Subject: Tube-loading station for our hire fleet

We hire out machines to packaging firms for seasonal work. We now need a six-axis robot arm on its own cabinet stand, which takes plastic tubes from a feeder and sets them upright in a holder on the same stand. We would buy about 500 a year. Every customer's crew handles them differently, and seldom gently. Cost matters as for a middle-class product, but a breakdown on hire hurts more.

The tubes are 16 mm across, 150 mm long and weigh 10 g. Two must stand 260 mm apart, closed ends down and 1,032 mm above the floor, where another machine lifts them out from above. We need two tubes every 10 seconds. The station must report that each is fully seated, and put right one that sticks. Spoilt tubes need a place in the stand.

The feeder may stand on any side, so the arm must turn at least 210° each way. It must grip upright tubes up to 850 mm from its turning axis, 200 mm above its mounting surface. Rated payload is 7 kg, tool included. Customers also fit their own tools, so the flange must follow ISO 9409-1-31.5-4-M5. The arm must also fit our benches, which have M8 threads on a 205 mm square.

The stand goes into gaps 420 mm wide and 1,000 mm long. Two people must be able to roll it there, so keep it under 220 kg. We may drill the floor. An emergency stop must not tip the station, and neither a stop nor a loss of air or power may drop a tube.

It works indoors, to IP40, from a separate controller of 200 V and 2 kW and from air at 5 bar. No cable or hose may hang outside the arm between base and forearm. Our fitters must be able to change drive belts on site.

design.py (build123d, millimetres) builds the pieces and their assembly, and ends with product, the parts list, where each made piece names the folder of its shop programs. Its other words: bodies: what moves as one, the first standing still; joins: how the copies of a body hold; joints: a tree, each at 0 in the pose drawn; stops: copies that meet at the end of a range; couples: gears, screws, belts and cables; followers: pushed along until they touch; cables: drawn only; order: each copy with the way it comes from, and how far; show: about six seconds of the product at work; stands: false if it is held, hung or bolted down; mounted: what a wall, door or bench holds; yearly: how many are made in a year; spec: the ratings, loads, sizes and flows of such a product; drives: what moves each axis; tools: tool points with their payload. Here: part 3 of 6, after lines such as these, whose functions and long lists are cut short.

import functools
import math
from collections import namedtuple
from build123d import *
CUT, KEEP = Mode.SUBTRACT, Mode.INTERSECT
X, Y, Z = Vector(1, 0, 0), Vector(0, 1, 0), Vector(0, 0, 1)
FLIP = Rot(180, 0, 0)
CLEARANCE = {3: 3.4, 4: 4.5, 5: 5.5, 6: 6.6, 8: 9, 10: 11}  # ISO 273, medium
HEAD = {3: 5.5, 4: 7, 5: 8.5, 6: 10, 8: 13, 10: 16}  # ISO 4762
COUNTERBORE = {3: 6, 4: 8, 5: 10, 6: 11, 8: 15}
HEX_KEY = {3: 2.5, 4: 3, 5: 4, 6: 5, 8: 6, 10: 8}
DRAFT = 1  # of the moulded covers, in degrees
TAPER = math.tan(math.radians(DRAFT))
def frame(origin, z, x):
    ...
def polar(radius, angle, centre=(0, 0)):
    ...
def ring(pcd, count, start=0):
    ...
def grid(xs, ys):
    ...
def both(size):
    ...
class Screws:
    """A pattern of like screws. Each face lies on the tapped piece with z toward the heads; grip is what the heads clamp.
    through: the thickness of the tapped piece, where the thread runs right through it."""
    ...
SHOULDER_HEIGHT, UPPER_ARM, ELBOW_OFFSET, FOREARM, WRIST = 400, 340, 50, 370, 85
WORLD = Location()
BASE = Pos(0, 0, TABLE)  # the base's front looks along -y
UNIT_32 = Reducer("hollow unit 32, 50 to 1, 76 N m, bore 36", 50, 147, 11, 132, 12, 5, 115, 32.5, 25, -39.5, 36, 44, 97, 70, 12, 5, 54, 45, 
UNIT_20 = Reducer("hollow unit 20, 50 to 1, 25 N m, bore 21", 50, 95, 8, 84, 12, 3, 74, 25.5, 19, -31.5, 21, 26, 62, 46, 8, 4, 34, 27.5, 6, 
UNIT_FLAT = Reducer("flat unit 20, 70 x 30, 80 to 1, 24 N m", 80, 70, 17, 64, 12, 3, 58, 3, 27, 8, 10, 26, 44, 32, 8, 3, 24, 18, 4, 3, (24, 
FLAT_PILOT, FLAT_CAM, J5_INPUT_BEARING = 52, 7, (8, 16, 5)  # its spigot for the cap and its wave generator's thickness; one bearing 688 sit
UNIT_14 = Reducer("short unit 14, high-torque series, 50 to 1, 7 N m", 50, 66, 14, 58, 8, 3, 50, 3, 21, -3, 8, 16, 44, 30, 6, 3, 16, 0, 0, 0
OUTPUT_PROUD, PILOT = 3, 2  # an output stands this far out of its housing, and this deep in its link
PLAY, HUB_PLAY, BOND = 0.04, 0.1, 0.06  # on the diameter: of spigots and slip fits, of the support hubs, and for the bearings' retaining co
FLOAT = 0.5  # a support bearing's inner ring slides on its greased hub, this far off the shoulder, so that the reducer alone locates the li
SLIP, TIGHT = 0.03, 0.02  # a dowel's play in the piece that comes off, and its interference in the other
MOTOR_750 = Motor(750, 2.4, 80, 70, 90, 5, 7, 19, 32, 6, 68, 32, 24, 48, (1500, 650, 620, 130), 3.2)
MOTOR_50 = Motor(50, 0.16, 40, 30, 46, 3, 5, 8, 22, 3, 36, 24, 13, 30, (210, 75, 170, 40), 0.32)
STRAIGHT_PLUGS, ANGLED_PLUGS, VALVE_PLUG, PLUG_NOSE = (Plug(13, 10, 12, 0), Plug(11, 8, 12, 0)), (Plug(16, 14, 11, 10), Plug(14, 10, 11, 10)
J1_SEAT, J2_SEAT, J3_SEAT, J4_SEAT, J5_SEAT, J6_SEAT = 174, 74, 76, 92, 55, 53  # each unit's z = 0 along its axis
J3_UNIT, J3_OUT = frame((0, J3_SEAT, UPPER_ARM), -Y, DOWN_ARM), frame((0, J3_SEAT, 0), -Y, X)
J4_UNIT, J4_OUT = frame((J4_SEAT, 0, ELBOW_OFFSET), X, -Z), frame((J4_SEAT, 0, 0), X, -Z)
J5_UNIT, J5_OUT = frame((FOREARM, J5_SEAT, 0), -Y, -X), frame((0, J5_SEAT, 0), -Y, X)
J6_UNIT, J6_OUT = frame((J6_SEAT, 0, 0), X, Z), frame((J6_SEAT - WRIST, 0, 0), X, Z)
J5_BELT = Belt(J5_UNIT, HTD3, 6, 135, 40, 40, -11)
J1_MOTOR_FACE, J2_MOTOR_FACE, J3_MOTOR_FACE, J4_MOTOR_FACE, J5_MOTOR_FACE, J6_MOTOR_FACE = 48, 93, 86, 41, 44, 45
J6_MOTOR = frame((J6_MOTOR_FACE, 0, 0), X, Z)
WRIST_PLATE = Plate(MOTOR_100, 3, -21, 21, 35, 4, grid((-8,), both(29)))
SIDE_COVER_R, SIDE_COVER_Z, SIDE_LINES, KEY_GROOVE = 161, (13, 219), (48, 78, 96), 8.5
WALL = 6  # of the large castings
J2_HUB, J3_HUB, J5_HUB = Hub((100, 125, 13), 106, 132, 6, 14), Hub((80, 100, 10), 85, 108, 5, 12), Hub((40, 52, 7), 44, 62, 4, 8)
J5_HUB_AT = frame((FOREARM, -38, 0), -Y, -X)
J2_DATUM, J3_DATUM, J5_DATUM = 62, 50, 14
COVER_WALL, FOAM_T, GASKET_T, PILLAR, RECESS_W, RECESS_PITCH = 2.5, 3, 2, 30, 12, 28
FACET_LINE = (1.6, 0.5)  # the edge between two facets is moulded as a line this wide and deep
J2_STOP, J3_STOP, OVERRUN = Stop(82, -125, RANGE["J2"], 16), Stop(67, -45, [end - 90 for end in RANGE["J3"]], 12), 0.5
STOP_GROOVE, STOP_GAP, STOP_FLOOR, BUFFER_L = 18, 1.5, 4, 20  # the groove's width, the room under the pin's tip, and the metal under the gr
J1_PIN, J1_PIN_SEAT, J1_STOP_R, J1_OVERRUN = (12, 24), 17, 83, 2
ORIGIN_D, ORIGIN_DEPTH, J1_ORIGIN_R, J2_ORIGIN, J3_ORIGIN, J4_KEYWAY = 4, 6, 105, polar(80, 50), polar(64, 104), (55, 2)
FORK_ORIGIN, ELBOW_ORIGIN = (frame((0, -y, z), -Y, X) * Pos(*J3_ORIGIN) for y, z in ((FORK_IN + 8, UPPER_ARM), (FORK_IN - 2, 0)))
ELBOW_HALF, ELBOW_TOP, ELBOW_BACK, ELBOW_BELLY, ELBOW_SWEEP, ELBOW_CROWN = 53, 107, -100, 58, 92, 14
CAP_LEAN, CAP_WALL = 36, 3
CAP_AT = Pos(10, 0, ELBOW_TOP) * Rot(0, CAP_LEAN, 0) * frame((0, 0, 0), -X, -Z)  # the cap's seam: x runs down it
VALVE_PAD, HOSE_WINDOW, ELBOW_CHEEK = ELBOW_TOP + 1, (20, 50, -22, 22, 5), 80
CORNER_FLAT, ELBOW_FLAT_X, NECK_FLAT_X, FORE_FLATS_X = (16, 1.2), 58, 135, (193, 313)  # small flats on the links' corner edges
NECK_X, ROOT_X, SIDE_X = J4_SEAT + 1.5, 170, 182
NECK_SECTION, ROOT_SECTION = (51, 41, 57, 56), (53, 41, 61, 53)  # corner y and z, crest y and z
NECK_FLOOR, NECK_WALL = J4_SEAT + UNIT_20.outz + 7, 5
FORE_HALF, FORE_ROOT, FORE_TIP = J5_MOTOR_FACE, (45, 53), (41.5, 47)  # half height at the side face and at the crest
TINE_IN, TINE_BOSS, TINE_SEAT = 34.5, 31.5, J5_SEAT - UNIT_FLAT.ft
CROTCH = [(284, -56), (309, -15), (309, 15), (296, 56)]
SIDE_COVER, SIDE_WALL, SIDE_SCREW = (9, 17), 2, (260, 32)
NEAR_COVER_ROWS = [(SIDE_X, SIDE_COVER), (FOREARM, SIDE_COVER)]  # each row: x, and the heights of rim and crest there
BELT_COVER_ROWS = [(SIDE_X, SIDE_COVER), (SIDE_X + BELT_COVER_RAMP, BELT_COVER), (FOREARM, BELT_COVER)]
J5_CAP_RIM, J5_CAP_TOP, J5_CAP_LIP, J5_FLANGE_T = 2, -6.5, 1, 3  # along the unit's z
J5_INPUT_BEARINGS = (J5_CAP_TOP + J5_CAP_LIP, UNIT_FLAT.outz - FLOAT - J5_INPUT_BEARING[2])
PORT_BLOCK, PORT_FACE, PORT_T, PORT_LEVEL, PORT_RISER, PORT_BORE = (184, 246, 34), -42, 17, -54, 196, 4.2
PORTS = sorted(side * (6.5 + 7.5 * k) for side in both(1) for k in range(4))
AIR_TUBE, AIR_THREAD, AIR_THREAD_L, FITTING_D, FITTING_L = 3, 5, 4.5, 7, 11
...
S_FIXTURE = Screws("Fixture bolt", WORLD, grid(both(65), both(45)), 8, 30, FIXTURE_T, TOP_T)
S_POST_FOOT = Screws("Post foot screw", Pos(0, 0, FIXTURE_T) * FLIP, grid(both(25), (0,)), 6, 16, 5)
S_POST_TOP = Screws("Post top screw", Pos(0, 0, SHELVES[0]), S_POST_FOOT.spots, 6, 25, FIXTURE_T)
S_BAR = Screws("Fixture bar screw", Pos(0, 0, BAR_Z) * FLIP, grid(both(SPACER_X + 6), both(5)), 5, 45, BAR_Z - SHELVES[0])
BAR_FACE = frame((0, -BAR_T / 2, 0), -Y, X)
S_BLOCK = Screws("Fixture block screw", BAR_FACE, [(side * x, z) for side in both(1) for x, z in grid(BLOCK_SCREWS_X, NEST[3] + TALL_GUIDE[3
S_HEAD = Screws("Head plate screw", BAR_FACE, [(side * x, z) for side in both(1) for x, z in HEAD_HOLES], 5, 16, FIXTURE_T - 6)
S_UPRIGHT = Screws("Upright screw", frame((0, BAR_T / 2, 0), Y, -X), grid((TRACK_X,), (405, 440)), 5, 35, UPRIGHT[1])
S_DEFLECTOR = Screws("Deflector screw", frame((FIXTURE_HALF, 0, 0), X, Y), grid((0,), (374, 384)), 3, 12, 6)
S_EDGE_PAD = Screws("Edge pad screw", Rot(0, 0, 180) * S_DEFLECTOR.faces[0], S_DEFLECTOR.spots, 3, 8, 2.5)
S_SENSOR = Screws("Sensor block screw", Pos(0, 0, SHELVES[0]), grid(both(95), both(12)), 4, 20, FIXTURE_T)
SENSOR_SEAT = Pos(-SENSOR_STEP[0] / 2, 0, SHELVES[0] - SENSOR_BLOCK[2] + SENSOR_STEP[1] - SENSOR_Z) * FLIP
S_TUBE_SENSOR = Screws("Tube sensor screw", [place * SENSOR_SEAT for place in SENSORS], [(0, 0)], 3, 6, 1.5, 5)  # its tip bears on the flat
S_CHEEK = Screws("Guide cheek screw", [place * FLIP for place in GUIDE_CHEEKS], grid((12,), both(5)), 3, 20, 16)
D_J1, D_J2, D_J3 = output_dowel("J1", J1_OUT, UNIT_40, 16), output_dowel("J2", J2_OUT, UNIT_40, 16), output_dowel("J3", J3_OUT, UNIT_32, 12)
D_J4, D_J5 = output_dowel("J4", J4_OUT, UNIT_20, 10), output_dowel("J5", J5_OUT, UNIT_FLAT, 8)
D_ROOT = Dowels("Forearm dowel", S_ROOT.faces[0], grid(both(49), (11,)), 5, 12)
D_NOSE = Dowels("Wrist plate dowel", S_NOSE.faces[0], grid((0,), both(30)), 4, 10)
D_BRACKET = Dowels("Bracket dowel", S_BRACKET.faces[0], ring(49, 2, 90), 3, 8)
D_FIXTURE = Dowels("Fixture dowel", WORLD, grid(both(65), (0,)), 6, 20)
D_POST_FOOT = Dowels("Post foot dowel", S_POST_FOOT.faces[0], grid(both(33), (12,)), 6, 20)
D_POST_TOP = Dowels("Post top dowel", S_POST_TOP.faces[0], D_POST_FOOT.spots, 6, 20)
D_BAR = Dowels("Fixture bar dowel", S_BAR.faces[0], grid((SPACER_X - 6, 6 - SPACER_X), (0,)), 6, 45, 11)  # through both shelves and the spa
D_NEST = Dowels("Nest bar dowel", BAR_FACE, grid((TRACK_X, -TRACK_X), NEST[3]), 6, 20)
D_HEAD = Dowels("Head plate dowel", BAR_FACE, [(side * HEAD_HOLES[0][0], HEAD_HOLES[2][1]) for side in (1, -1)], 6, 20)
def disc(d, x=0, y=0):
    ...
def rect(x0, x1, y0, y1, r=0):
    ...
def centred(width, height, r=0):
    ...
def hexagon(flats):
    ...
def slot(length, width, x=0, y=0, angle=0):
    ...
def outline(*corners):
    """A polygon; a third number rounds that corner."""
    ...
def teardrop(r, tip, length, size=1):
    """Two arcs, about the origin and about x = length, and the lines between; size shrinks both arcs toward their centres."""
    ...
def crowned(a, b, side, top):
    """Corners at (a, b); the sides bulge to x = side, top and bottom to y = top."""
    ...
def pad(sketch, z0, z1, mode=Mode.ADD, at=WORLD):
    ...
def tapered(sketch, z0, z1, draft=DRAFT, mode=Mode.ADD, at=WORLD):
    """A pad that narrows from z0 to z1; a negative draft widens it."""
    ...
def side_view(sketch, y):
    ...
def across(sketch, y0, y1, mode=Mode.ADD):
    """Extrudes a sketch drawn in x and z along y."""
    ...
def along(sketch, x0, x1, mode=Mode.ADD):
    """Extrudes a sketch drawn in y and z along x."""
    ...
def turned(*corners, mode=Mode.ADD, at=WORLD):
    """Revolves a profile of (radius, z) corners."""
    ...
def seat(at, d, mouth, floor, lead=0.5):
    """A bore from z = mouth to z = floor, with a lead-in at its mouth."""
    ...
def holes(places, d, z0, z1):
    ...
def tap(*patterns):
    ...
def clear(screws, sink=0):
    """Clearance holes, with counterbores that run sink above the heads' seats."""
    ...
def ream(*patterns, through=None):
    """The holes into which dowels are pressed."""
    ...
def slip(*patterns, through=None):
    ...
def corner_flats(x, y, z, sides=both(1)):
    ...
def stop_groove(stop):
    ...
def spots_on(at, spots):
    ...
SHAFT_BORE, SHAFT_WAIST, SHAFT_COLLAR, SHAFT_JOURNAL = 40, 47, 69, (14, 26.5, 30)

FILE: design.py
# ================================================================ elbow
def elbow_outline(crown, wall, front):
    """The elbow from the side, drawn in by crown along its back and by wall all round."""
    inset, belly = crown + wall, ELBOW_BELLY - wall - crown / 10
    centre, r, heel = (ELBOW_BACK + ELBOW_SWEEP, ELBOW_TOP - ELBOW_SWEEP), ELBOW_SWEEP - inset, 24 - wall
    heel_centre = (ELBOW_BACK + inset + heel, heel - belly)
    chin = (front, 2 * ELBOW_OFFSET - ELBOW_TOP + crown + 1.2 * wall + 0.7 * (front - J4_SEAT))
    with BuildSketch() as sketch:
        with BuildLine():
            Polyline(polar(belly, -55), chin, (front, ELBOW_TOP - inset), polar(r, 90, centre))
            CenterArc(centre, r, 90, 90)
            Line(polar(r, 180, centre), polar(heel, 180, heel_centre))
            CenterArc(heel_centre, heel, 180, 90)
            Line(polar(heel, 270, heel_centre), (0, -belly))
            CenterArc((0, 0), belly, 270, 35)
        make_face()
    return sketch.sketch


def elbow_body(wall, front):
    half = ELBOW_HALF - wall
    with BuildPart() as body:
        loft([side_view(elbow_outline(ELBOW_CROWN * (y / ELBOW_HALF) ** 2, wall, front), y) for y in (-half, 0, half)])
    return body.part


def elbow_skin(stock=0):
    with BuildPart() as skin:
        add(elbow_body(0, J4_SEAT + stock))
        corner_flats(ELBOW_FLAT_X, ELBOW_HALF, ELBOW_TOP - ELBOW_CROWN, (1,))
        loft([side_view(disc(2 * ELBOW_CHEEK - inset), y - ELBOW_HALF) for y, inset in ((0, 1), (J3_STOP.depth + STOP_FLOOR, 0))])  # carries the stop's groove
        pad(centred(500, 200), stock, 100, CUT, CAP_AT)
        pad(rect(16, J4_SEAT - 3, *both(28), 5), ELBOW_TOP - 8, VALVE_PAD + stock)
        across(outline((70, -18), (J4_SEAT - 1, -20, 3), (J4_SEAT - 1, -4), (70, -4)), *both(12))  # lug under the chin
        if stock:
            across(disc(2 * ELBOW_BELLY - 6), *both(ELBOW_HALF + stock))
    return skin.part


def elbow_room(stock=0):
    output, plate = J3_SEAT - UNIT_32.outz, J4_MOTOR_FACE + WRIST_PLATE.t
    with BuildPart() as room:
        add(elbow_body(5, J4_SEAT - 14))
        pad(centred(500, 200), 9, 100, CUT, CAP_AT)
        across(disc(UNIT_32.outd + 22), output - S_J3_OUT.grip + 2, ELBOW_HALF, CUT)
        across(disc(UNIT_32.opcd + 11), output - S_J3_OUT.grip - stock, ELBOW_HALF, CUT)
        across(disc(2 * ELBOW_CHEEK - 2), -ELBOW_HALF, J3_STOP.depth + STOP_FLOOR - ELBOW_HALF, CUT)
        across(disc(J3_HUB.bearing[1] - 7), -ELBOW_HALF - 9, -30)
        across(disc(J3_DATUM - 2 * stock), 0, ELBOW_HALF + 9)
        for mouth in S_J4_PLATE.mouths:  # ribs that carry the motor plate
            _, y, z = mouth.position
            along(slot(30, 12, y + math.copysign(15, y), z), plate + 1, J4_SEAT, CUT)
            along(disc(11.5, y, z), plate - stock, plate + 1, CUT)
        for x, y in S_CAP.spots:
            pad(slot(20, 11, x, y + math.copysign(10, y), 90), -15, stock, CUT, CAP_AT)
        pad(rect(60, J4_SEAT, *both(40)), ELBOW_TOP - 13, ELBOW_TOP, CUT)
        pad(disc(UNIT_20.body - 4), -20, 9, at=J4_UNIT)
    return room.part


def origin_keyway(axis_z=0):
    return slot(10, ORIGIN_D, 0, axis_z + J4_KEYWAY[0], 90)


def make_elbow_housing():
    with BuildPart() as elbow:
        add(elbow_skin())
        add(elbow_room(), mode=CUT)
        seat(J3_OUT, UNIT_32.outd, UNIT_32.outz - PILOT, UNIT_32.outz)
        seat(J3_OUT, J3_HUB.bearing[1] + BOND, J3_SEAT + ELBOW_HALF, J3_SEAT + ELBOW_HALF - J3_HUB.bearing[2] - FLOAT)
        seat(J4_UNIT, UNIT_20.body, 0, -15)
        pad(rect(*HOSE_WINDOW), ELBOW_TOP - 12, VALVE_PAD, CUT)
        clear(S_J3_OUT)
        extrude(D_J3.slot(0), amount=D_J3.shut, mode=CUT)
        across(stop_groove(J3_STOP), -ELBOW_HALF, J3_STOP.depth - ELBOW_HALF, CUT)
        holes([ELBOW_ORIGIN], ORIGIN_D, -ORIGIN_DEPTH, 0)
        along(origin_keyway(ELBOW_OFFSET), J4_SEAT - J4_KEYWAY[1], J4_SEAT, CUT)
        tap(S_J4, S_J4_PLATE, S_CAP, S_ELBOW_CLIP, S_VALVE_PLATE)
    return elbow.part


def elbow_cap_body(wall):
    """The elbow's back beyond the seam, z = 0, with drafted sides and a well for each screw; with wall, the room inside."""
    with BuildPart() as body:
        add(CAP_AT.inverse() * elbow_body(wall, J4_SEAT))
        tapered(centred(500, 2 * (ELBOW_HALF - wall) - 0.2), -wall, 80, mode=KEEP)
        for x, y in S_CAP.spots:
            tapered(disc(KEY_GROOVE + 1.6 * wall, x, y), CAP_WALL - 3 * wall, 70, -DRAFT, CUT)
    return body.part


def make_elbow_cap():
    with BuildPart() as cap:
        add(elbow_cap_body(0))
        add(elbow_cap_body(CAP_WALL), mode=CUT)
        clear(S_CAP.on(WORLD))
    return cap.part


def make_valve_plate():
    x0, x1, half, t = VALVE_PLATE
    with BuildPart() as plate:
        pad(outline((x0, -half, 4), (60, -half, 4), (x1, -28, 4), (x1, 28, 4), (60, half, 4), (x0, half, 4)), 0, t)
        pad(rect(*HOSE_WINDOW), 0, t, CUT)
        clear(S_VALVE_PLATE.on(WORLD))
        tap(S_MANIFOLD.on(Pos(0, 0, t)))
    return plate.part


# ================================================================ forearm and wrist
def neck_skin(stock=0):
    with BuildPart() as skin:
        loft([Plane.YZ.offset(NECK_X - stock) * crowned(*NECK_SECTION), Plane.YZ.offset(ROOT_X + stock) * crowned(*ROOT_SECTION)])
        corner_flats(NECK_FLAT_X, (NECK_SECTION[0] + ROOT_SECTION[0]) / 2, NECK_SECTION[1])
    return skin.part


def neck_room(stock=0):
    with BuildPart() as room:
        # the skin widens and sinks toward the root, so the room keeps its wall from the smaller end each way
        along(crowned(*(min(sizes) - NECK_WALL for sizes in zip(NECK_SECTION, ROOT_SECTION))), NECK_FLOOR - 1, ROOT_X - 14)
        fillet(room.edges(), 4)
        along(disc(UNIT_20.opcd + 12), NECK_FLOOR - 2, NECK_FLOOR + stock, CUT)
        along(disc(82), ROOT_X - 20, ROOT_X + 9)
        along(disc(UNIT_20.od + 4), NECK_X - 9, J4_SEAT + UNIT_20.outz - PILOT - stock)
    return room.part


def make_forearm_neck():
    with BuildPart() as neck:
        add(neck_skin())
        add(neck_room(), mode=CUT)
        seat(J4_OUT, UNIT_20.outd, UNIT_20.outz - PILOT, UNIT_20.outz)
        pad(disc(UNIT_20.shaft + 8), UNIT_20.outz, UNIT_20.outz + 2, CUT, J4_OUT)
        along(disc(J4_SLEEVE[4]), J4_SEAT, NECK_FLOOR, CUT)
        clear(S_J4_OUT)
        tap(S_J4_SLEEVE, S_ROOT)
        extrude(D_J4.slot(0), amount=D_J4.shut, mode=CUT)
        ream(D_ROOT)
        along(origin_keyway(), NECK_X, NECK_X + J4_KEYWAY[1], CUT)
    return neck.part


def port_channel():
    """Under the forearm, as wide as the fork's gap: it seats the port block, and runs on ahead of the fittings."""
    return rect(PORT_BLOCK[0] - 0.5, CROTCH[1][0], *both(TINE_IN), 4.5)


def forearm_skin(stock=0):
    half = FORE_HALF + stock
    root, tip = (crowned(half, side - stock / 3, half, crest) for side, crest in (FORE_ROOT, FORE_TIP))
    with BuildPart() as skin:
        loft([Plane.YZ.offset(SIDE_X) * root, Plane.YZ.offset(FOREARM) * tip])
        revolve(Plane.YZ.offset(FOREARM) * (tip & rect(*both(60), 0, 60)), Axis((FOREARM, 0, 0), Y), 180)
        across(outline(*CROTCH, (430, 56), (430, -56)) - disc(2 * WRIST_R, FOREARM), *both(TINE_IN), CUT)
        across(disc(2 * WRIST_R + 2, FOREARM), *both(TINE_BOSS), CUT)
        pad(Pos(stock, 0) * port_channel(), -60, PORT_FACE - stock, CUT)
        for x in FORE_FLATS_X:
            corner_flats(x, FORE_HALF, FORE_ROOT[0] + (FORE_TIP[0] - FORE_ROOT[0]) * (x - SIDE_X) / (FOREARM - SIDE_X))
        along(crowned(*ROOT_SECTION), ROOT_X - stock, SIDE_X + stock)
    return skin.part


def forearm_room(stock=0):
    motor, front, floor = FOREARM - J5_BELT.centres, CROTCH[1][0] - WALL, PORT_FACE + WALL
    with BuildPart() as room:
        across(outline((ROOT_X + 9, floor, 5), (289, floor, 5), (front, -10, 5), (front, 10, 5), (293, 39, 5), (ROOT_X + 9, 42, 5)), *both(FORE_HALF - 6))
        across(rect(motor - 10, motor + 30, *both(50)), J5_MOTOR_FACE - S_J5_PLATE.through, FORE_HALF, CUT)
        across(rect(motor - 23, motor + 23, *both(21.5), 4), 0, FORE_HALF + 9)
        across(rect(SIDE_X + 2, 290, *both(26), 10), -FORE_HALF - 9, 0)
        (x, z), = S_J4_CLIP.spots
        across(slot(30, 10, x, z + 15, 90), S_J4_CLIP.faces[0].position.Y, FORE_HALF, CUT)  # rib for the motor cables' clip
        for side in both(1):
            for x, z in S_FORE_COVER.spots:
                across(slot(16, 10, x, z + math.copysign(8, z), 90), side * 31, side * (FORE_HALF + stock), CUT)
        along(disc(66), ROOT_X - 9, SIDE_X)
    return room.part


def riser_slot():
    return slot(PORTS[-1] - PORTS[0], FITTING_D + 1, PORT_RISER, 0, 90)


def make_forearm():
    with BuildPart() as forearm:
        add(forearm_skin())
        add(forearm_room(), mode=CUT)
        for side in both(1):
            across(disc(UNIT_FLAT.od + 1, FOREARM), side * TINE_SEAT, side * FORE_HALF, CUT)
        seat(J5_UNIT, UNIT_FLAT.body, UNIT_FLAT.ft, J5_SEAT - TINE_BOSS + 1)
        seat(J5_HUB_AT, J5_HUB.spigot, 0, -8)
        pad(rect(*CLIP_FLAT, 9), CLIP_FACE, 60, CUT)
        holes([FOREARM_BUSH], BUSH_D, -10, 0)
        pad(riser_slot(), PORT_FACE, PORT_FACE + FITTING_L, CUT)
        clear(S_ROOT)
        clear(S_PORT)
        slip(D_ROOT)
        tap(S_J5, S_J5_HUB, S_J5_PLATE, S_FORE_COVER, S_FORE_CLIP, S_J4_CLIP)
    return forearm.part

def forearm_cover_section(x, heights, wall, whole=True):
    half = FORE_ROOT[0] + (FORE_TIP[0] - FORE_ROOT[0]) * (x - SIDE_X) / (FOREARM - SIDE_X)
    foot, rim, crest, lean = half - 0.3 - 1.1 * wall, heights[0] - 0.9 * wall, heights[1] - wall, 3 - 0.3 * wall
    with BuildSketch() as sketch:
        with BuildLine():
            side = [(foot, 0), (foot - 1.5 * TAPER, 1.5), (foot - lean, rim)]  # the foot has an upright land for the gate
            Polyline(*[(-y, z) for y, z in side[::-1]], *side)
            ThreePointArc((foot - lean, rim), (0, crest), (lean - foot, rim))
        make_face()
        if wall == SIDE_WALL:
            fillet([corner for corner in sketch.vertices() if abs(corner.Y - rim) < 0.01], 0.75 * wall)
        if not whole:
            add(rect(-60, 0, -5, 60), mode=KEEP)
    return Plane.YZ.offset(x) * sketch.sketch


def forearm_cover_body(rows, wall):
    with BuildPart() as body:
        loft([forearm_cover_section(*row, wall) for row in rows], ruled=True)
        revolve(forearm_cover_section(*rows[-1], wall, False), Axis((FOREARM, 0, 0), Z), 180)
        if not wall:  # the line between the side and the rounded end
            extrude(forearm_cover_section(*rows[-1], -1) - forearm_cover_section(*rows[-1], FACET_LINE[1]), amount=FACET_LINE[0] / 2, both=True, mode=CUT)
        split(bisect_by=Plane(Pos(SIDE_X + 0.3, 0) * Rot(0, 90 + 3 * DRAFT, 0)))  # the open end leans, for the mould to shut on it
        for x, y in S_FORE_COVER.spots:
            floor = SIDE_WALL - 1.5 * wall
            loft([Pos(0, 0, z) * slot(20, 9 + 2 * wall + grow, x, y + math.copysign(10, y), 90) for z, grow in ((floor, 0), (floor + 40, 3))], mode=CUT)
    return body.part


def forearm_cover(rows):
    with BuildPart() as cover:
        add(forearm_cover_body(rows, 0))
        add(forearm_cover_body(rows, SIDE_WALL), mode=CUT)
        clear(S_FORE_COVER.on(WORLD))
    return cover.part


def make_forearm_cover():
    return forearm_cover(NEAR_COVER_ROWS)


def make_j5_belt_cover():
    return forearm_cover(BELT_COVER_ROWS)


J5_CAP_LID, J5_CAP_BOSS, J5_CAP_CLEAR, J5_COLLAR, J5_FLAT = 57, 22, 0.3, 10, 0.5
J5_PULLEY_Z = [J5_BELT.level + half for half in both(J5_BELT.width / 2 + 0.5)]


def make_j5_cap():
    """Sits with sealant on the reducer's spigot, under its flange screws, and holds the bearing beside the pulley."""
    rim, pilot, floor, boss = UNIT_FLAT.od / 2, FLAT_PILOT / 2, -UNIT_FLAT.depth - J5_CAP_CLEAR, J5_CAP_BOSS / 2
    with BuildPart() as cap:
        turned((J5_DATUM / 2, J5_CAP_TOP), (J5_CAP_LID / 2, J5_CAP_TOP), (J5_CAP_LID / 2, -J5_CAP_RIM), (rim, -J5_CAP_RIM), (rim, 0), (pilot, 0), (pilot, floor),
               (boss, floor), (boss, 0), (J5_DATUM / 2, 0))
        seat(WORLD, J5_INPUT_BEARING[1] + BOND, 0, J5_INPUT_BEARINGS[0])
        clear(S_J5.on(Pos(0, 0, UNIT_FLAT.ft) * FLIP))
    return cap.part


def j5_shaft_profiles():
    """From each end to the flange: the pulley's side, and the wave generator's."""
    journal, pilot, flange, collar = (J5_INPUT_BEARING[0] - TIGHT) / 2, (UNIT_FLAT.bore - TIGHT) / 2, UNIT_FLAT.ind / 2, J5_COLLAR / 2
    start, shoulder, back, end = J5_PULLEY_Z[0], J5_INPUT_BEARINGS[0] + J5_INPUT_BEARING[2], UNIT_FLAT.low - J5_FLANGE_T, UNIT_FLAT.outz
    step = UNIT_FLAT.low + FLAT_CAM
    return ([(journal - 0.4, start), (journal, start + 0.4), (journal, shoulder), (collar, shoulder), (collar, back), (flange, back)],
            [(journal - 0.4, end), (journal, end - 0.4), (journal, step + 1), (pilot, step), (pilot, UNIT_FLAT.low), (flange, UNIT_FLAT.low)])


def make_j5_input_shaft():
    """Carries the wave generator on its flange, between two bearings; the pulley's set screw bears on its flat."""
    outer, inner = j5_shaft_profiles()
    with BuildPart() as shaft:
        turned((0, outer[0][1]), *outer, *inner[::-1], (0, inner[0][1]))
        pad(rect(J5_INPUT_BEARING[0] / 2 - J5_FLAT, 10, *both(10)), *J5_PULLEY_Z, CUT)
        clear(S_J5_SHAFT.on(Pos(0, 0, UNIT_FLAT.low) * FLIP))
    return shaft.part


def make_port_block():
    """Eight drilled passages lead the tool's air out of the forearm; it is screwed on from inside."""
    x0, x1, half = PORT_BLOCK
    with BuildPart() as block:
        pad(outline((x0, -half, 4), (x1, -half, 1), (x1, half, 1), (x0, half, 4)), PORT_FACE - PORT_T, PORT_FACE)
        holes(PORT_OUTLETS, PORT_BORE, -OUTLET_DEPTH, 0)
        for riser in PORT_RISERS:
            turned((0, 0), (PORT_BORE / 2, 0), (PORT_BORE / 2, -RISER_DEPTH), (0, -RISER_DEPTH - 0.3 * PORT_BORE), at=riser, mode=CUT)
        holes(PORT_OUTLETS + PORT_RISERS, AIR_THREAD, -AIR_THREAD_L, 0)
        tap(S_PORT)
    return block.part


def wrist_outline(r, front):
    return disc(2 * r) + rect(0, front, *both(r))


def wrist_skin(stock=0):
    with BuildPart() as skin:
        half = WRIST_HALF + stock
        profile = crowned(half, WRIST_R - 1.5, half, WRIST_R)
        along(profile, 0, J6_MOTOR_FACE + stock)
        revolve(Plane.YZ * (profile & rect(*both(60), -60, 0)), Axis.Y, 180)
        rear, side, face = WRIST_PAD
        along(crowned(side, face - 0.7, side, face) & rect(*both(60), -60, -30), rear, J6_MOTOR_FACE + stock)
    return skin.part


def wrist_room():
    with BuildPart() as room:
        across(wrist_outline(WRIST_R - 5.5, 30), *both(21))
        along(centred(42, 44, 3), 0, J6_MOTOR_FACE + 9)
        across(disc(J5_HUB.bearing[1] - 5), -WRIST_HALF - 9, 0)
    return room.part


def make_wrist_housing():
    with BuildPart() as wrist:
        add(wrist_skin())
        add(wrist_room(), mode=CUT)
        seat(J5_OUT, UNIT_FLAT.outd, UNIT_FLAT.outz - PILOT, UNIT_FLAT.outz)
        pad(disc(J5_DATUM), UNIT_FLAT.outz, J5_SEAT, CUT, J5_OUT)
        pad(disc(UNIT_FLAT.opcd + 8), UNIT_FLAT.outz + S_J5_OUT.grip, J5_SEAT, CUT, J5_OUT)
        seat(J5_OUT, J5_HUB.bearing[1] + BOND, J5_SEAT + WRIST_HALF, J5_SEAT + WRIST_HALF - J5_HUB.bearing[2] - FLOAT)
        clear(S_J5_OUT)
        tap(S_NOSE)
        holes(WRIST_PAD_HOLES, WRIST_PAD_THREAD[0], -WRIST_PAD_THREAD[1], 0)
        extrude(D_J5.slot(0), amount=D_J5.shut, mode=CUT)
        ream(D_NOSE)
    return wrist.part


def make_wrist_plate():
    with BuildPart() as plate:
        along(centred(2 * NOSE_HALF, 2 * WRIST_R - 2, 6), J6_MOTOR_FACE, J6_SEAT)
        seat(J6_UNIT, MOTOR_50.spigot, 0, J6_MOTOR_FACE - J6_SEAT)
        clear(S_NOSE)
        slip(D_NOSE, through=S_NOSE.grip)
        tap(S_J6, S_J6_MOTOR)
    return plate.part


RETAINER_W, TIE_X, TIE_Z = 6.5, 0.5, 20  # the tie's middle


def make_j6_plug_retainer():
    """Bridges both plugs of J6's motor and keeps them home. Their cables are tied to its post, so that J5's swing ends here."""
    edge = TIE_Z + CABLE_TIE_W / 2
    with BuildPart() as retainer:
        pad(slot(2 * S_RETAINER.spots[1][1], RETAINER_W, angle=90), 0, S_RETAINER.grip)
        pad(centred(10, STRAIGHT_PLUGS[0].length + 1), 0, STRAIGHT_PLUGS[0].height + 0.2, CUT)
        for lip, z0, z1 in ((0, S_RETAINER.grip, edge), (CABLE_TIE_T, edge, edge + 1.5)):
            pad(disc(CABLE_TIE_BUNDLE + lip, TIE_X) & centred(RETAINER_W, 20), z0, z1)
        clear(S_RETAINER.on(WORLD))
    return retainer.part


FLANGE_COLLAR, FLANGE_SPIGOT = (48, 3), (20, 1.5)


def make_tool_flange():
    """ISO 9409-1-31.5-4-M5; the tool's face is z = 0."""
    recess, spigot, collar = FLANGE_RECESS[0] / 2, (FLANGE_SPIGOT[0] - PLAY) / 2, FLANGE_COLLAR[1] - FLANGE_T
    back = -FLANGE_T - FLANGE_SPIGOT[1]
    with BuildPart() as flange:
        turned((0, -FLANGE_RECESS[1]), (recess, -FLANGE_RECESS[1]), (recess, -0.5), (recess + 0.5, 0), (FLANGE_D / 2 - 0.5, 0), (FLANGE_D / 2, -0.5), (FLANGE_D / 2, collar),
               (FLANGE_COLLAR[0] / 2, collar), (FLANGE_COLLAR[0] / 2, -FLANGE_T), (spigot, -FLANGE_T), (spigot, back + 0.4), (spigot - 0.4, back), (0, back))
        tap(S_TOOL.on(WORLD))
        clear(S_J6_OUT.on(Pos(0, 0, -FLANGE_T)), sink=FLANGE_T)
        holes([Pos(FLANGE_PCD / 2, 0)], FLANGE_PIN[0], -FLANGE_PIN[1], 0)
    return flange.part


# ================================================================ tool
NECK_WINDOWS = [Rot(0, 0, 90 * k + NECK_WINDOW_TURN) * frame((0, 0, 0), X, Z) for k in range(4)]


def make_tool_neck():
    """Mates with ISO 9409-1-31.5-4-M5 at z = 0."""
    spigot, outside, inside = (FLANGE_RECESS[0] - PLAY) / 2, TOOL_NECK_D / 2, TOOL_NECK_BORE / 2
    with BuildPart() as neck:
        turned((0, -4), (spigot - 0.5, -4), (spigot, -3.5), (spigot, 0), (outside, 0), (outside, TOOL_NECK_L), (inside, TOOL_NECK_L), (inside, TOOL_NECK_FLOOR), (0, TOOL_NECK_FLOOR))
        for window in NECK_WINDOWS:
            pad(rect(*NECK_WINDOW[:2], *both(NECK_WINDOW[2] / 2), 5), 15, outside + 1, CUT, window)
        clear(S_TOOL.on(WORLD))
        holes([Pos(FLANGE_PCD / 2, 0)], NECK_PIN_HOLE, 0, TOOL_NECK_FLOOR)
        tap(S_BRACKET.on(Pos(0, 0, TOOL_NECK_L)), S_TOOL_CLIP)
        ream(D_BRACKET.on(Pos(0, 0, TOOL_NECK_L)))
    return neck.part


def bracket_outline():
    root = (TOOL_NECK_L, BRANCH_ROOT)
    outer = polar(BRANCH_L, BRANCH_ANGLE, root)
    inner = polar(BRANCH_T, BRANCH_ANGLE - 90, outer)
    floor = TOOL_NECK_L + BRACKET_T
    half = [root, outer, inner, (floor, inner[1] - (inner[0] - floor) * math.tan(math.radians(BRANCH_ANGLE)), 7)]
    return outline(*half, *[(x, -z, *r) for x, z, *r in reversed(half)])


def make_tool_bracket():
    with BuildPart() as bracket:
        across(bracket_outline(), *both(BRACKET_HALF))
        clear(S_BRACKET)
        clear(S_PUSH)
        slip(D_BRACKET)
        tap(S_SLIDE)
    return bracket.part


def upper_finger_outline():
    length, root, tip = UPPER_FINGER
    half = [(2, root, 2), (UPPER_STEPS[0] - 6, root, 2), (UPPER_STEPS[0], tip, 6), (length, tip, 2)]
    return outline(*half, *[(x, -y, r) for x, y, r in reversed(half)])


def finger_notch():
    depth, half = FINGER_NOTCH
    return Pos(UPPER_FINGER[0], 0) * outline((-depth, 0, 2.5), *[(depth, y, 2.5) for y in both(2 * half)])


def lower_finger_outline(hand):
    length, root, tip = LOWER_FINGER
    half = [(2, root, 2), (LOWER_STEPS[1] - 4, root, 2), (LOWER_STEPS[1] + 2, tip, 6), (length - 6, tip, 2), (length, tip - 6, 2)]
    return Pos(0, -hand * LOWER_SET) * outline(*half, *[(x, -y, r) for x, y, r in reversed(half)])


VEE_X, VEE_W, VEE_SLOPE, VEE_ROOT = 56, 10, math.radians(30), 3  # a 120 degree vee, whose flanks the tube touches
VEE_DEPTH = VEE_W / 2 * math.tan(VEE_SLOPE)


def finger_vee():
    apex = VEE_DEPTH - FINGER_PAD[1]
    return outline((VEE_X, apex, VEE_ROOT), *[(VEE_X + x, apex - 2 * VEE_DEPTH) for x in both(VEE_W)])


def stepped_finger(plan, steps, notch=None):
    """z = 0 lies on the jaw; the back steps down toward the tip, and the vee in the pad centres a tube."""
    with BuildPart() as finger:
        pad(plan, -FINGER_PAD[1], FINGER_T)
        for k, foot in enumerate(steps):
            top = FINGER_T - k * FINGER_STEP
            across(outline((foot - FINGER_STEP, top), (foot, top - FINGER_STEP), (80, top - FINGER_STEP), (80, top)), *both(20), CUT)
        pad(rect(0, FINGER_PAD[0], *both(20)), -FINGER_PAD[1], 0, CUT)
        across(finger_vee(), *both(20), CUT)
        if notch:
            pad(notch, -FINGER_PAD[1], FINGER_T, CUT)
        clear(S_FINGER.on(WORLD), sink=FINGER_T)
    return finger.part


def make_upper_finger():
    return stepped_finger(upper_finger_outline(), UPPER_STEPS, finger_notch())


def make_lower_near_finger():
    return stepped_finger(lower_finger_outline(1), LOWER_STEPS)


def make_lower_far_finger():
    return stepped_finger(lower_finger_outline(-1), LOWER_STEPS)


PUSHER_SECTION, PUSH_RODS = (20, 34, 2), both(11.5)


def make_pusher():
    with BuildPart() as pusher:
        along(centred(*PUSHER_SECTION), PUSH_PLATE, PUSH_END)
        clear(S_PUSHER, sink=PUSH_END - PUSH_PLATE)
    return pusher.part


# ================================================================ stand
def square_tube(side, wall, length):
    with BuildPart() as tube:
        pad(centred(side, side, 2 * wall), *both(length / 2))
        pad(centred(side - 2 * wall, side - 2 * wall, wall), *both(length / 2), CUT)
    return tube.part


def make_frame_post():
    return square_tube(TUBE, TUBE_WALL, FRAME_Z[1] - FRAME_Z[0])


def make_cross_rail():
    return square_tube(TUBE, TUBE_WALL, END_OPENING)


def make_long_rail():
    return square_tube(TUBE, TUBE_WALL, SIDE_OPENING)


def make_top_pad():
    with BuildPart() as block:
        pad(centred(PAD, PAD, 5), 0, PAD_T)
        holes([WORLD], S_TOP.d, 0, PAD_T)
    return block.part


JACK = (36, 7, 25)


def make_support_button():
    with BuildPart() as button:
        turned((0, 0), (JACK[0] / 2, 0), (JACK[0] / 2, JACK[1]), (JACK[2] / 2, JACK[1]), (JACK[2] / 2, PAD_T), (0, PAD_T))
        holes([WORLD], S_TOP.d, 0, PAD_T)
    return button.part


def make_sole_plate():
    with BuildPart() as plate:
        pad(centred(*SOLE, 5), *both(SOLE_T / 2))
        holes([Pos(*LEVELLER)], 16, *both(SOLE_T / 2))
        tap(S_CASTOR.on(Pos(*CASTOR, SOLE_T / 2)))
    return plate.part


def make_bracket_lug():
    """Hangs from a lower long rail; the bracket lies on z = 0."""
    with BuildPart() as lug:
        pad(rect(*both(FLOOR_BRACKET[1] / 2), *(z - LUG_FACE.position.Z for z in BRACKET_LUG), 5), -SOLE_T, 0)
        tap(S_FLOOR.on(WORLD))
    return lug.part


def bracket_slots():
    return [slot(BRACKET_SLOT, CLEARANCE[S_FLOOR.d], x, y, 90) for x, y in S_FLOOR.spots]


def make_floor_bracket():
    """Is let down onto the floor in its slots once the stand is level, and ties the frame to an anchor."""
    foot, width, height, t, r = FLOOR_BRACKET
    with BuildPart() as bracket:
        across(outline((-foot, 0), (t, 0, r + t), (t, height), (0, height), (0, t, r), (-foot, t)), *both(width / 2))
        holes([ANCHOR], ANCHOR_D, 0, t)
        for hole in bracket_slots():
            pad(hole, 0, t, CUT, LUG_FACE)
    return bracket.part


STRIP_SPOTS = grid((STRIP_W / 2 - STRIP_HOLE[0],), both(STRIP_HOLE[1]))


def make_panel_strip():
    with BuildPart() as strip:
        pad(centred(STRIP_W, OPENING_H - 4), -STRIP_T, 0)
        holes(spots_on(WORLD, STRIP_SPOTS), S_END_PANEL.d, -STRIP_T, 0)
    return strip.part


def panel(opening, screws, window=None):
    with BuildPart() as sheet:
        pad(centred(opening - 2 * PANEL_GAP, OPENING_H - 2 * PANEL_GAP, 3), 0, PANEL_T)
        holes(spots_on(WORLD, screws.spots), PANEL_HOLE, 0, PANEL_T)
        if window:
            pad(rect(*both(window[0]), window[1] - PANEL_Z, window[2] - PANEL_Z, WINDOW_R), 0, PANEL_T, CUT)
    return sheet.part


def make_front_panel():
    return panel(END_OPENING, S_END_PANEL, FRONT_WINDOW)


def make_rear_panel():
    return panel(END_OPENING, S_END_PANEL, REAR_PANEL_WINDOW)


def make_side_panel():
    return panel(SIDE_OPENING, S_SIDE_PANEL)


def make_cabinet_floor():
    with BuildPart() as floor:
        pad(centred(END_OPENING + 50, SIDE_OPENING - 10, 3), 0, SHELF_T)
        holes([Pos(0, -STAND_MID) * place for place in FEET + [bracket * ANCHOR for bracket in FLOOR_BRACKETS]], SOCKET_HOLE, 0, SHELF_T)
    return floor.part


def bin_notch():
    width, depth = BIN_NOTCH
    return outline((-width / 2 - 5, BIN[2] + 5), (0, BIN[2] - width / 2, depth), (width / 2 + 5, BIN[2] + 5))


def make_bin():
    """A folded tray for spoilt tubes, filled by hand through the rear window, with a finger notch in each end."""
    width, length, height = BIN
    t = PANEL_T

    def channel(half):
        return outline((-half, height), (-half, 0, 2 * t), (half, 0, 2 * t), (half, height), (half - t, height), (half - t, t, t), (t - half, t, t), (t - half, height))

    with BuildPart() as tray:
        across(channel(width / 2), *both(length / 2 - 4))
        along(channel(length / 2), *both(width / 2 - 4))
        across(bin_notch(), *both(length), CUT)
    return tray.part


def make_top_plate():
    with BuildPart() as plate:
        pad(rect(*both(STAND_HALF), *STAND_Y, 5), -TOP_T, 0)
        pad(rect(*SERVICE_OPENING), -TOP_T, 0, CUT)
        with Locations(*S_TOP.spots):
            CounterSinkHole(CLEARANCE[10] / 2, 11.3, counter_sink_angle=90)
        tap(S_BASE, S_GUIDE, S_DUMP, S_SERVICE, S_FIXTURE.on(BASE.inverse() * FIXTURE))
        holes(spots_on(WORLD, BASE_DOWELS), 6 - TIGHT, -TOP_T, 0)
        ream(D_FIXTURE.on(BASE.inverse() * FIXTURE), through=TOP_T)
        holes([TABLE_BUSH, VALVE_BUSH, *DRIVER_HOLES], BUSH_D, -TOP_T, 0)
        holes([TABLE_SOCKET], FINE_THREAD[0], -TOP_T, 0)
    return plate.part


def make_service_cover():
    with BuildPart() as cover:
        pad(rect(*SERVICE_COVER), -PANEL_T, 0)
        clear(S_SERVICE.on(FLIP))
        holes([WORLD, ENTRY_AT], GROMMET_HOLE, -PANEL_T, 0)
    return cover.part


def make_guide_block():
    with BuildPart() as block:
        pad(centred(*GUIDE_BLOCK[:2], 2), 0, GUIDE_BLOCK[2])
        clear(S_GUIDE.on(WORLD), sink=10)
    return block.part


RAIL_AT = Pos(0, 20)


def make_mounting_board():
    with BuildPart() as board:
        pad(rect(*both(BOARD_SIZE[0] / 2), 2, BOARD_SIZE[1], 3), -BOARD_T, 0)
        clear(S_BOARD)
        tap(S_RAIL.on(RAIL_AT), S_TERMINAL)
    return board.part


def make_terminal_cover():
    """Shuts the 24 V terminals in against their board. The cables are threaded through its wall before their leads are clamped."""
    half, y0, y1, height = TERMINAL_COVER

    def section(z, wall):
        inset = wall + z * TAPER
        return Pos(0, 0, z) * rect(*both(half - inset), y0 + inset, y1 - inset, 6 - wall)

    with BuildPart() as cover:
        loft([section(0, 0), section(height, 0)])
        for y in TERMINAL_EARS[1]:
            pad(slot(2 * TERMINAL_EARS[0], 14, 0, y), 0, COVER_WALL)
        loft([section(-1, COVER_WALL), section(height - COVER_WALL, COVER_WALL)], mode=CUT)
        clear(S_TERMINAL)
        for y, d in TERMINAL_CABLES:
            along(disc(d + TERMINAL_PLAY, y, TERMINAL_LEVEL), 0, half + 1, CUT)
    return cover.part


ANGLE_L = 170


def make_board_angle():
    leg, t = ANGLE
    with BuildPart() as angle:
        pad(outline((0, 0), (leg, 0), (leg, t), (t, t), (t, leg), (0, leg)), *both(ANGLE_L / 2))
        tap(S_BOARD.on(frame((0, 0, 0), -X, Z)))
    return angle.part


# ================================================================ tube fixture
def make_fixture_foot():
    with BuildPart() as foot:
        pad(centred(160, 120, 5), 0, FIXTURE_T)
        clear(S_FIXTURE)
        clear(S_POST_FOOT, sink=FIXTURE_T)
        slip(D_FIXTURE, D_POST_FOOT, through=FIXTURE_T)
        extrude(D_FIXTURE.slot(0), amount=FIXTURE_T, mode=CUT)
    return foot.part


def make_fixture_post():
    with BuildPart() as post:
        pad(centred(*FIXTURE_POST), FIXTURE_T, SHELVES[0])
        tap(S_POST_FOOT, S_POST_TOP)
        ream(D_POST_FOOT, D_POST_TOP)
    return post.part


SHELF_DEPTH = 70


def make_lower_shelf():
    with BuildPart() as shelf:
        pad(centred(2 * FIXTURE_HALF, SHELF_DEPTH, 3), SHELVES[0], SHELVES[0] + FIXTURE_T)
        for screws in (S_POST_TOP, S_BAR, S_SENSOR):
            clear(screws)
        slip(D_POST_TOP, D_BAR, through=S_BAR.grip)
    return shelf.part

def make_upper_shelf():
    with BuildPart() as shelf:
        pad(centred(2 * FIXTURE_HALF, SHELF_DEPTH, 3), SHELVES[1], BAR_Z)
        clear(S_BAR)
        slip(D_BAR)
    return shelf.part


SPACER_D, SPACER_H = 28, SHELVES[1] - SHELVES[0] - FIXTURE_T
SPACER_TOP = Pos(-SPACER_X, 0, SPACER_H) * FLIP


def make_shelf_spacer():
    with BuildPart() as spacer:
        pad(disc(SPACER_D), 0, SPACER_H)
        clear(S_BAR.on(SPACER_TOP))
        slip(D_BAR.on(SPACER_TOP))
    return spacer.part


def bar_holes():
    """The right bar's threads; all run through, so that the same bar serves on the left, turned round."""
    return [(x, z) for x, z in S_BLOCK.spots + S_HEAD.spots + S_UPRIGHT.spots if x > 0]


def make_fixture_bar():
    with BuildPart() as bar:
        pad(rect(FIXTURE_HALF - BAR_W, FIXTURE_HALF, *both(BAR_T / 2)), BAR_Z, FIXTURE_TOP)
        holes(spots_on(BAR_FACE, bar_holes()), S_BLOCK.d, -BAR_T, 0)
        tap(S_BAR, S_DEFLECTOR)
        ream(D_BAR)
        ream(D_NEST, D_HEAD, through=BAR_T)
    return bar.part


def block_screws(sizes, *sides):
    return Screws(S_BLOCK.name, BAR_FACE, grid([side * x for side in sides for x in BLOCK_SCREWS_X], sizes[3]), S_BLOCK.d, S_BLOCK.length, S_BLOCK.grip)


def track(sizes, side, width):
    return slot(sizes[1] - sizes[0] + 4, width, side * TRACK_X, sum(sizes[:2]) / 2, 90)


def cheek_screws(side):
    return S_CHEEK.on(*[face for face in S_CHEEK.faces if side * face.position.X > 0])


def fixture_block(sizes, side):
    z0, z1, t, _ = sizes
    with BuildPart() as block:
        pad(rect(side * (FIXTURE_HALF - BAR_W), side * FIXTURE_HALF, z0 + 0.5, z1 - 0.5, 1), 0, t, at=BAR_FACE)
        if sizes is not STOP_BLOCK:
            for width, depth in TRACK:
                pad(track(sizes, side, width), t - depth, t, CUT, BAR_FACE)
            clear(cheek_screws(side), sink=t)
        clear(block_screws(sizes, side), sink=t)
    return block.part


def make_guide_cheek():
    """x = 0 lies at the track's edge."""
    width, height, t, bevel = GUIDE_CHEEK
    with BuildPart() as cheek:
        across(outline((0, 0), (width, 0), (width, t), (bevel, t), (0, t - bevel)), *both(height / 2))
        tap(S_CHEEK.on(FLIP))
    return cheek.part


def sight_slot():
    return slot(SIGHT_Z - NEST[0], SIGHT_SLOT[0], -TRACK_X, (SIGHT_Z + NEST[0]) / 2, 90)


def make_nest_bar():
    with BuildPart() as bar:
        pad(rect(*both(FIXTURE_HALF), *NEST[:2], 1), 0, NEST[2], at=BAR_FACE)
        clear(block_screws(NEST, -1, 1), sink=NEST[2])
        for x, d in zip(both(TRACK_X), SIGHT_HOLES):
            holes([BAR_FACE * Pos(x, SIGHT_Z)], d, NEST[2] - 10, NEST[2])
        pad(sight_slot(), NEST[2] - SIGHT_SLOT[1], NEST[2], CUT, BAR_FACE)
        for place in SEATS:
            seat(place, SEAT_D, NEST[1], SEAT_Z, SEAT_LEAD)
        holes(SEATS, SEAT_EYE, NEST[0], SEAT_Z)
        slip(D_NEST)
    return bar.part


def make_tall_guide():
    return fixture_block(TALL_GUIDE, -1)


def make_short_guide():
    return fixture_block(SHORT_GUIDE, 1)


def make_stop_block():
    """Keeps the right tube from leaning back under the pusher."""
    return fixture_block(STOP_BLOCK, 1)


def deflector_outline():
    return Pos(FIXTURE_HALF, 0) * outline(*DEFLECTOR)


def make_deflector():
    with BuildPart() as deflector:
        across(deflector_outline(), *both(DEFLECTOR_T / 2))
        clear(S_DEFLECTOR, sink=10)
    return deflector.part


def make_edge_pad():
    t, z0, z1 = EDGE_PAD
    with BuildPart() as block:
        pad(rect(*both(DEFLECTOR_T / 2), z0, z1, 1), 0, t, at=S_EDGE_PAD.faces[0])
        clear(S_EDGE_PAD, sink=t)
    return block.part


def make_head_plate():
    with BuildPart() as plate:
        pad(rect(*both(FIXTURE_HALF), FIXTURE_TOP - HEAD_H, FIXTURE_TOP, 1), 0, FIXTURE_T, at=BAR_FACE)
        clear(S_HEAD, sink=10)
        slip(D_HEAD, through=FIXTURE_T)
    return plate.part


UPRIGHT_AT = Pos(-TRACK_X, (BAR_T + UPRIGHT[1]) / 2, sum(UPRIGHT_Z) / 2)


def make_upright():
    with BuildPart() as upright:
        pad(centred(*UPRIGHT), *both((UPRIGHT_Z[1] - UPRIGHT_Z[0]) / 2))
        clear(S_UPRIGHT.on(UPRIGHT_AT.inverse() * S_UPRIGHT.faces[0]))
    return upright.part


SENSOR_BORES = [Pos(SENSOR_X, y, SENSOR_Z) for y in both(SEAT_Y)]


def sensor_step():
    return Pos(0, 0, SHELVES[0] - SENSOR_BLOCK[2] + SENSOR_STEP[1]) * rect(SENSOR_X - SENSOR_STEP[0], SENSOR_X + 9, *both(SENSOR_HALF + 9), 7)


def make_sensor_block():
    """It has a bore for the sensor at each end, so that it serves on either side."""
    x0, x1, height = SENSOR_BLOCK
    with BuildPart() as block:
        pad(rect(x0, x1, *both(SENSOR_HALF), 1), SHELVES[0] - height, SHELVES[0])
        extrude(sensor_step(), amount=-SENSOR_STEP[1], mode=CUT)
        holes([place * Rot(0, 90, 0) for place in SENSOR_BORES], SENSOR_SHANK[0], x0 - x1, 0)
        tap(S_SENSOR, S_TUBE_SENSOR.on(*[place * SENSOR_SEAT for place in SENSOR_BORES]))
    return block.part


# ================================================================ bought parts
@functools.cache
def make_screw(kind, d, length):
    with BuildPart() as screw:
        tip = [(0, -length), (d / 2 - 0.4, -length), (d / 2, 0.4 - length)]
        if kind == "pillar":
            turned(*tip, (d / 2, 0), (0, 0))
            pad(hexagon(7), 0, PILLAR)
            holes([WORLD], d, PILLAR - 8, PILLAR)
            return screw.part
        if kind == "ISO4762":
            top, key = d, HEX_KEY[d]
            turned(*tip, (d / 2, 0), (HEAD[d] / 2, 0), (HEAD[d] / 2, 0.9 * d), (0.45 * HEAD[d], d), (0, d))
        elif kind == "ISO7380":
            top, key = 0.55 * d, round(1.25 * d) / 2
            turned(*tip, (d / 2, 0), (0.9 * d, 0), (0.9 * d, 0.1 * d), (0.75 * d, 0.35 * d), (0.45 * d, top), (0, top))
        else:
            top, key = 0, 0.6 * d
            turned(*tip, (d / 2, -0.62 * d), (1.12 * d, 0), (0, 0))
        pad(hexagon(key), top - 0.45 * d, top, CUT)
    return screw.part


def make_washer(d):
    bore, outside, thickness = WASHER[d]
    with BuildPart() as washer:
        pad(disc(outside) - disc(bore), 0, thickness)
    return washer.part


def make_dowel(d, length):
    with BuildPart() as pin:
        pad(disc(d), 0, length)
        chamfer(pin.edges().filter_by(GeomType.CIRCLE), 0.5)
    return pin.part


def make_j1_pin():
    """Its end with the pulling thread is z = 0."""
    with BuildPart() as pin:
        pad(disc(J1_PIN[0]), -J1_PIN[1], 0)
        chamfer(pin.edges().filter_by(GeomType.CIRCLE), 0.5)
        holes([WORLD], 6, -10, 0)
    return pin.part


def make_reducer_housing(unit):
    with BuildPart() as case:
        below = {UNIT_14: MOTOR_50.spigot, UNIT_FLAT: FLAT_PILOT}.get(unit, unit.body)
        pad(disc(below - PLAY), -unit.depth, 0)
        pad(disc(unit.body - PLAY), 0, unit.outz - OUTPUT_PROUD)
        chamfer([case.edges().filter_by(GeomType.CIRCLE).sort_by(Axis.Z)[k] for k in (0, -1)], 0.5)
        pad(disc(unit.od), 0, unit.ft)
        holes(spots_on(WORLD, S_J6.spots if unit is UNIT_14 else ring(unit.pcd, unit.n)), CLEARANCE[unit.m], 0, unit.ft)
        pad(disc(unit.outd + 0.2), 2, unit.outz, CUT)  # the output turns in here, on its crossed rollers
        pad(disc(unit.shaft + 0.2), -unit.depth, 2, CUT)
    return case.part


def make_reducer_output(unit):
    with BuildPart() as output:
        pad(disc(unit.outd - PLAY), 2.1, unit.outz)
        chamfer(output.edges().filter_by(GeomType.CIRCLE), 0.5)
        holes(spots_on(WORLD, output_spots(unit)), unit.om, unit.outz - 1.6 * unit.om, unit.outz)
        pad(disc(unit.shaft + 0.2), 2, unit.low + FLAT_CAM + 2 if unit is UNIT_FLAT else unit.outz, CUT)
        if unit is UNIT_FLAT:
            seat(WORLD, J5_INPUT_BEARING[1], unit.outz, unit.low, 0.3)
        if unit is UNIT_14:
            pad(disc(FLANGE_SPIGOT[0]), unit.outz - 2, unit.outz, CUT)
        else:
            dowel = output_dowel("Reducer", WORLD, unit, 2 * unit.om)
            holes(dowel.mouths, dowel.d + 0.01, -dowel.sunk, 0)  # H7
    return output.part


def keyed(motor, play=0):
    return disc(motor.shaft + play) + rect(0, motor.shaft / 2 + 0.4 * motor.key + play, *both((motor.key + play) / 2))


def input_thread(unit):
    return FLAT_CAM if unit is UNIT_FLAT else -unit.low - unit.depth - 0.4


def make_reducer_input(unit):
    with BuildPart() as shaft:
        pad(disc(unit.shaft), unit.low, {UNIT_14: unit.outz - 3, UNIT_FLAT: unit.low + FLAT_CAM}.get(unit, unit.outz + 1))
        if unit is UNIT_14:
            pad(keyed(MOTOR_50, 0.02), unit.low, unit.outz, CUT)
        else:
            pad(disc(unit.ind - PLAY), unit.low, unit.low + input_thread(unit))
            holes(spots_on(WORLD, ring(unit.ipcd, unit.inn)), unit.im, unit.low, unit.low + input_thread(unit))
            pad(disc(unit.bore), unit.low, unit.outz + 1, CUT)
    return shaft.part


def motor_section(motor):
    return centred(motor.side, motor.side) & Rot(0, 0, 45) * centred(*[motor.pcd - HEAD[motor.m] - 1] * 2)


def make_motor_stator(motor):
    with BuildPart() as stator:
        pad(centred(motor.side, motor.side, 4), -motor.flange, 0)
        pad(motor_section(motor), -motor.stator, -motor.flange)
        pad(disc(motor.spigot - PLAY), 0, 2.5)
        holes(spots_on(WORLD, ring(motor.pcd, 4, 45)), CLEARANCE[motor.m], -motor.flange, 0)
        pad(disc(0.55 * motor.side + 0.8), 4 - motor.stator, -motor.flange - 2, CUT)  # air gap
        pad(disc(motor.shaft + 0.1), -motor.stator, 3, CUT)
    return stator.part


def make_motor_rotor(motor):
    with BuildPart() as rotor:
        pad(disc(motor.shaft), -motor.stator - motor.brake - 5, motor.reach)
        pad(keyed(motor), 8, motor.reach - 1)
        pad(disc(0.55 * motor.side), 6 - motor.stator, -motor.flange - 4)  # magnets
        pad(disc(0.7 * motor.side), -motor.stator - 6, -motor.stator - 3)  # brake disc
        pad(disc(motor.cap - 8), -motor.stator - motor.brake - 6, -motor.stator - motor.brake - 5)  # code disc
    return rotor.part


def motor_plugs(motor):
    return ANGLED_PLUGS if motor is MOTOR_750 else STRAIGHT_PLUGS


def motor_sockets(motor):
    """The keyed sockets for power with brake, and for the encoder; z points out of each."""
    power, encoder = motor_plugs(motor)
    return [frame((0, motor.side / 2, shift - motor.stator - motor.brake / 2), Y, X) for shift in (encoder.width / 2 + 0.5, -power.width / 2 - 0.5)]


def plug_outlet(plug):
    """Where the cable leaves, along z."""
    return frame((-plug.length / 2 - plug.tail, 0, plug.height / 2), -X, Z) if plug.tail else Pos(0, 0, plug.height)


def plug_seat(plug, mode=Mode.ADD, at=WORLD):
    """The keyed nose with the barb of its latch, or the socket that takes them."""
    pad(centred(plug.length - 4, plug.width - 2) + rect(0, plug.length / 2 - 1, *both(1)), -PLUG_NOSE, 0, mode, at)
    side = 2 - plug.length / 2
    pad(outline((side + 1, -PLUG_NOSE), (side, -PLUG_NOSE), (side - 0.4, -1.5), (side + 1, -1.5)), *both(2), mode, at * frame((0, 0, 0), -Y, X))


def make_plug(plug):
    """Its contacts and its latch's lever are left out."""
    with BuildPart() as shell:
        pad(rect(-plug.length / 2 - plug.tail, plug.length / 2, *both(plug.width / 2), 1), 0, plug.height)
        plug_seat(plug)
    return shell.part


def make_motor_brake(motor):
    back = -motor.stator - motor.brake
    with BuildPart() as brake:
        pad(disc(motor.side - 4), back, -motor.stator)
        pad(rect(*both(13 if motor is MOTOR_50 else 9), 0, motor.side / 2, 1), back + 1, -motor.stator - 1)
        if motor is MOTOR_50:  # threads for its plugs' lock
            tap(S_RETAINER.on(J6_MOTOR.inverse() * RETAINER_AT))
        for socket, plug in zip(motor_sockets(motor), motor_plugs(motor)):
            plug_seat(plug, CUT, socket)
        pad(disc(0.7 * motor.side + 2), -motor.stator - 6.2, -motor.stator - 2.8, CUT)
        pad(disc(motor.shaft + 0.1), back, 0, CUT)
    return brake.part


def make_motor_encoder(motor):
    top = -motor.stator - motor.brake
    with BuildPart() as encoder:
        turned((0, top - motor.encoder), (motor.cap / 2, top - motor.encoder, 3), (motor.cap / 2, top), (0, top))
        pad(disc(motor.cap - 5), top - 9, top, CUT)
    return encoder.part


def make_belt(belt):
    tooth, a, r1, r2 = belt.tooth, belt.slant, belt.r1, belt.r2

    def point(s, h):
        """s along the loop, clockwise from the top of the wheel; h outside the pitch line."""
        if s < belt.run:
            return (r1 + h) * math.sin(a) + s * math.cos(a), (r1 + h) * math.cos(a) - s * math.sin(a)
        s -= belt.run
        if s < r2 * (math.pi - 2 * a):
            return polar(r2 + h, 90 - math.degrees(a + s / r2), (belt.centres, 0))
        s -= r2 * (math.pi - 2 * a)
        if s < belt.run:
            return belt.centres + (r2 + h) * math.sin(a) - s * math.cos(a), -(r2 + h) * math.cos(a) - s * math.sin(a)
        return polar(r1 + h, math.degrees(a - (s - belt.run) / r1) - 90)

    flanks = [(-tooth.root / 2, 0), (-tooth.tip / 2, tooth.depth), (tooth.tip / 2, tooth.depth), (tooth.root / 2, 0)]
    teeth = Wire.make_polygon([point((k + 0.5) * tooth.pitch + u, -tooth.land - depth) for k in range(belt.teeth) for u, depth in flanks])
    with BuildPart() as band:
        pad(Face(teardrop(r1 + tooth.back, r2 + tooth.back, belt.centres).wire(), [teeth]), *both(belt.width / 2))
    return band.part


def toothed(tooth, count):
    r = count * tooth.pitch / math.tau - tooth.land
    flanks = [(-tooth.root / 2 - 0.15, 0), (-tooth.tip / 2 - 0.3, tooth.depth + 0.2), (tooth.tip / 2 + 0.3, tooth.depth + 0.2), (tooth.root / 2 + 0.15, 0)]
    return Face(Wire.make_polygon([polar(r - depth, 360 * k / count + math.degrees(u / r)) for k in range(count) for u, depth in flanks]))


def make_wheel(belt, unit, screws):
    """The reducer's pulley, in the unit's coordinates: a cup over the input end."""
    back = -unit.depth - 1
    with BuildPart() as wheel:
        pad(toothed(belt.tooth, belt.wheel), belt.level - belt.width / 2 - 1, back)
        pad(disc(unit.ind), unit.low, back, CUT)
        pad(disc(min(unit.bore, SHAFT_BORE)), -80, 0, CUT)
        pad(disc(unit.ipcd + COUNTERBORE[unit.im]), -80, unit.low - screws.grip, CUT)
        clear(screws.on(Pos(0, 0, unit.low) * FLIP))
    return wheel.part


def make_j5_pulley():
    """Its short hub bears on the inner ring of the cap's bearing."""
    with BuildPart() as wheel:
        pad(toothed(J5_BELT.tooth, J5_BELT.wheel), *J5_PULLEY_Z)
        pad(disc(J5_COLLAR + 0.5), J5_PULLEY_Z[1], J5_INPUT_BEARINGS[0])
        pad(disc(J5_INPUT_BEARING[0]), -80, 0, CUT)
        along(disc(4, 0, J5_BELT.level), 0, 40, CUT)
    return wheel.part


def pinion_hub(belt, hub):
    """The hub's radius and the level of its set screw."""
    return belt.r2 - 2, -belt.width / 2 - 1.5 - hub / 2


def make_pinion(belt, motor, hub):
    """The motor's pulley: the belt's middle is z = 0, the hub lies below."""
    half = belt.width / 2 + 0.5
    radius, level = pinion_hub(belt, hub)
    with BuildPart() as pinion:
        pad(toothed(belt.tooth, belt.pinion), *both(half))
        for z in (-half - 1, half):
            pad(disc(2 * belt.r2 + 2.4), z, z + 1)
        pad(disc(2 * radius), -half - 1 - hub, -half - 1)
        pad(keyed(motor, 0.02), -40, 40, CUT)
        along(disc(4, 0, level), 0, 40, CUT)
    return pinion.part


def set_screw_at(belt, motor, hub):
    return frame((motor.shaft / 2 + 0.4 * motor.key + 4, 0, pinion_hub(belt, hub)[1]), X, Y)


def make_set_screw():
    with BuildPart() as screw:
        turned((0, -4), (1.5, -4), (2, -3.5), (2, 0), (0, 0))
        pad(hexagon(2), -2, 0, CUT)
    return screw.part


def make_bearing_ring(sizes, outer):
    """The row of balls is drawn as a bead round the inner ring."""
    bore, outside, width = sizes
    middle = (bore + outside) / 2
    with BuildPart() as race:
        pad(disc(outside) - disc(middle + 0.1) if outer else disc(middle - 0.1) - disc(bore), 0, width)
        chamfer(race.edges().filter_by(GeomType.CIRCLE), 0.4)
        with Locations((0, 0, width / 2)):
            Torus(middle / 2, width / 5 + 0.05 * outer, mode=CUT if outer else Mode.ADD)
    return race.part
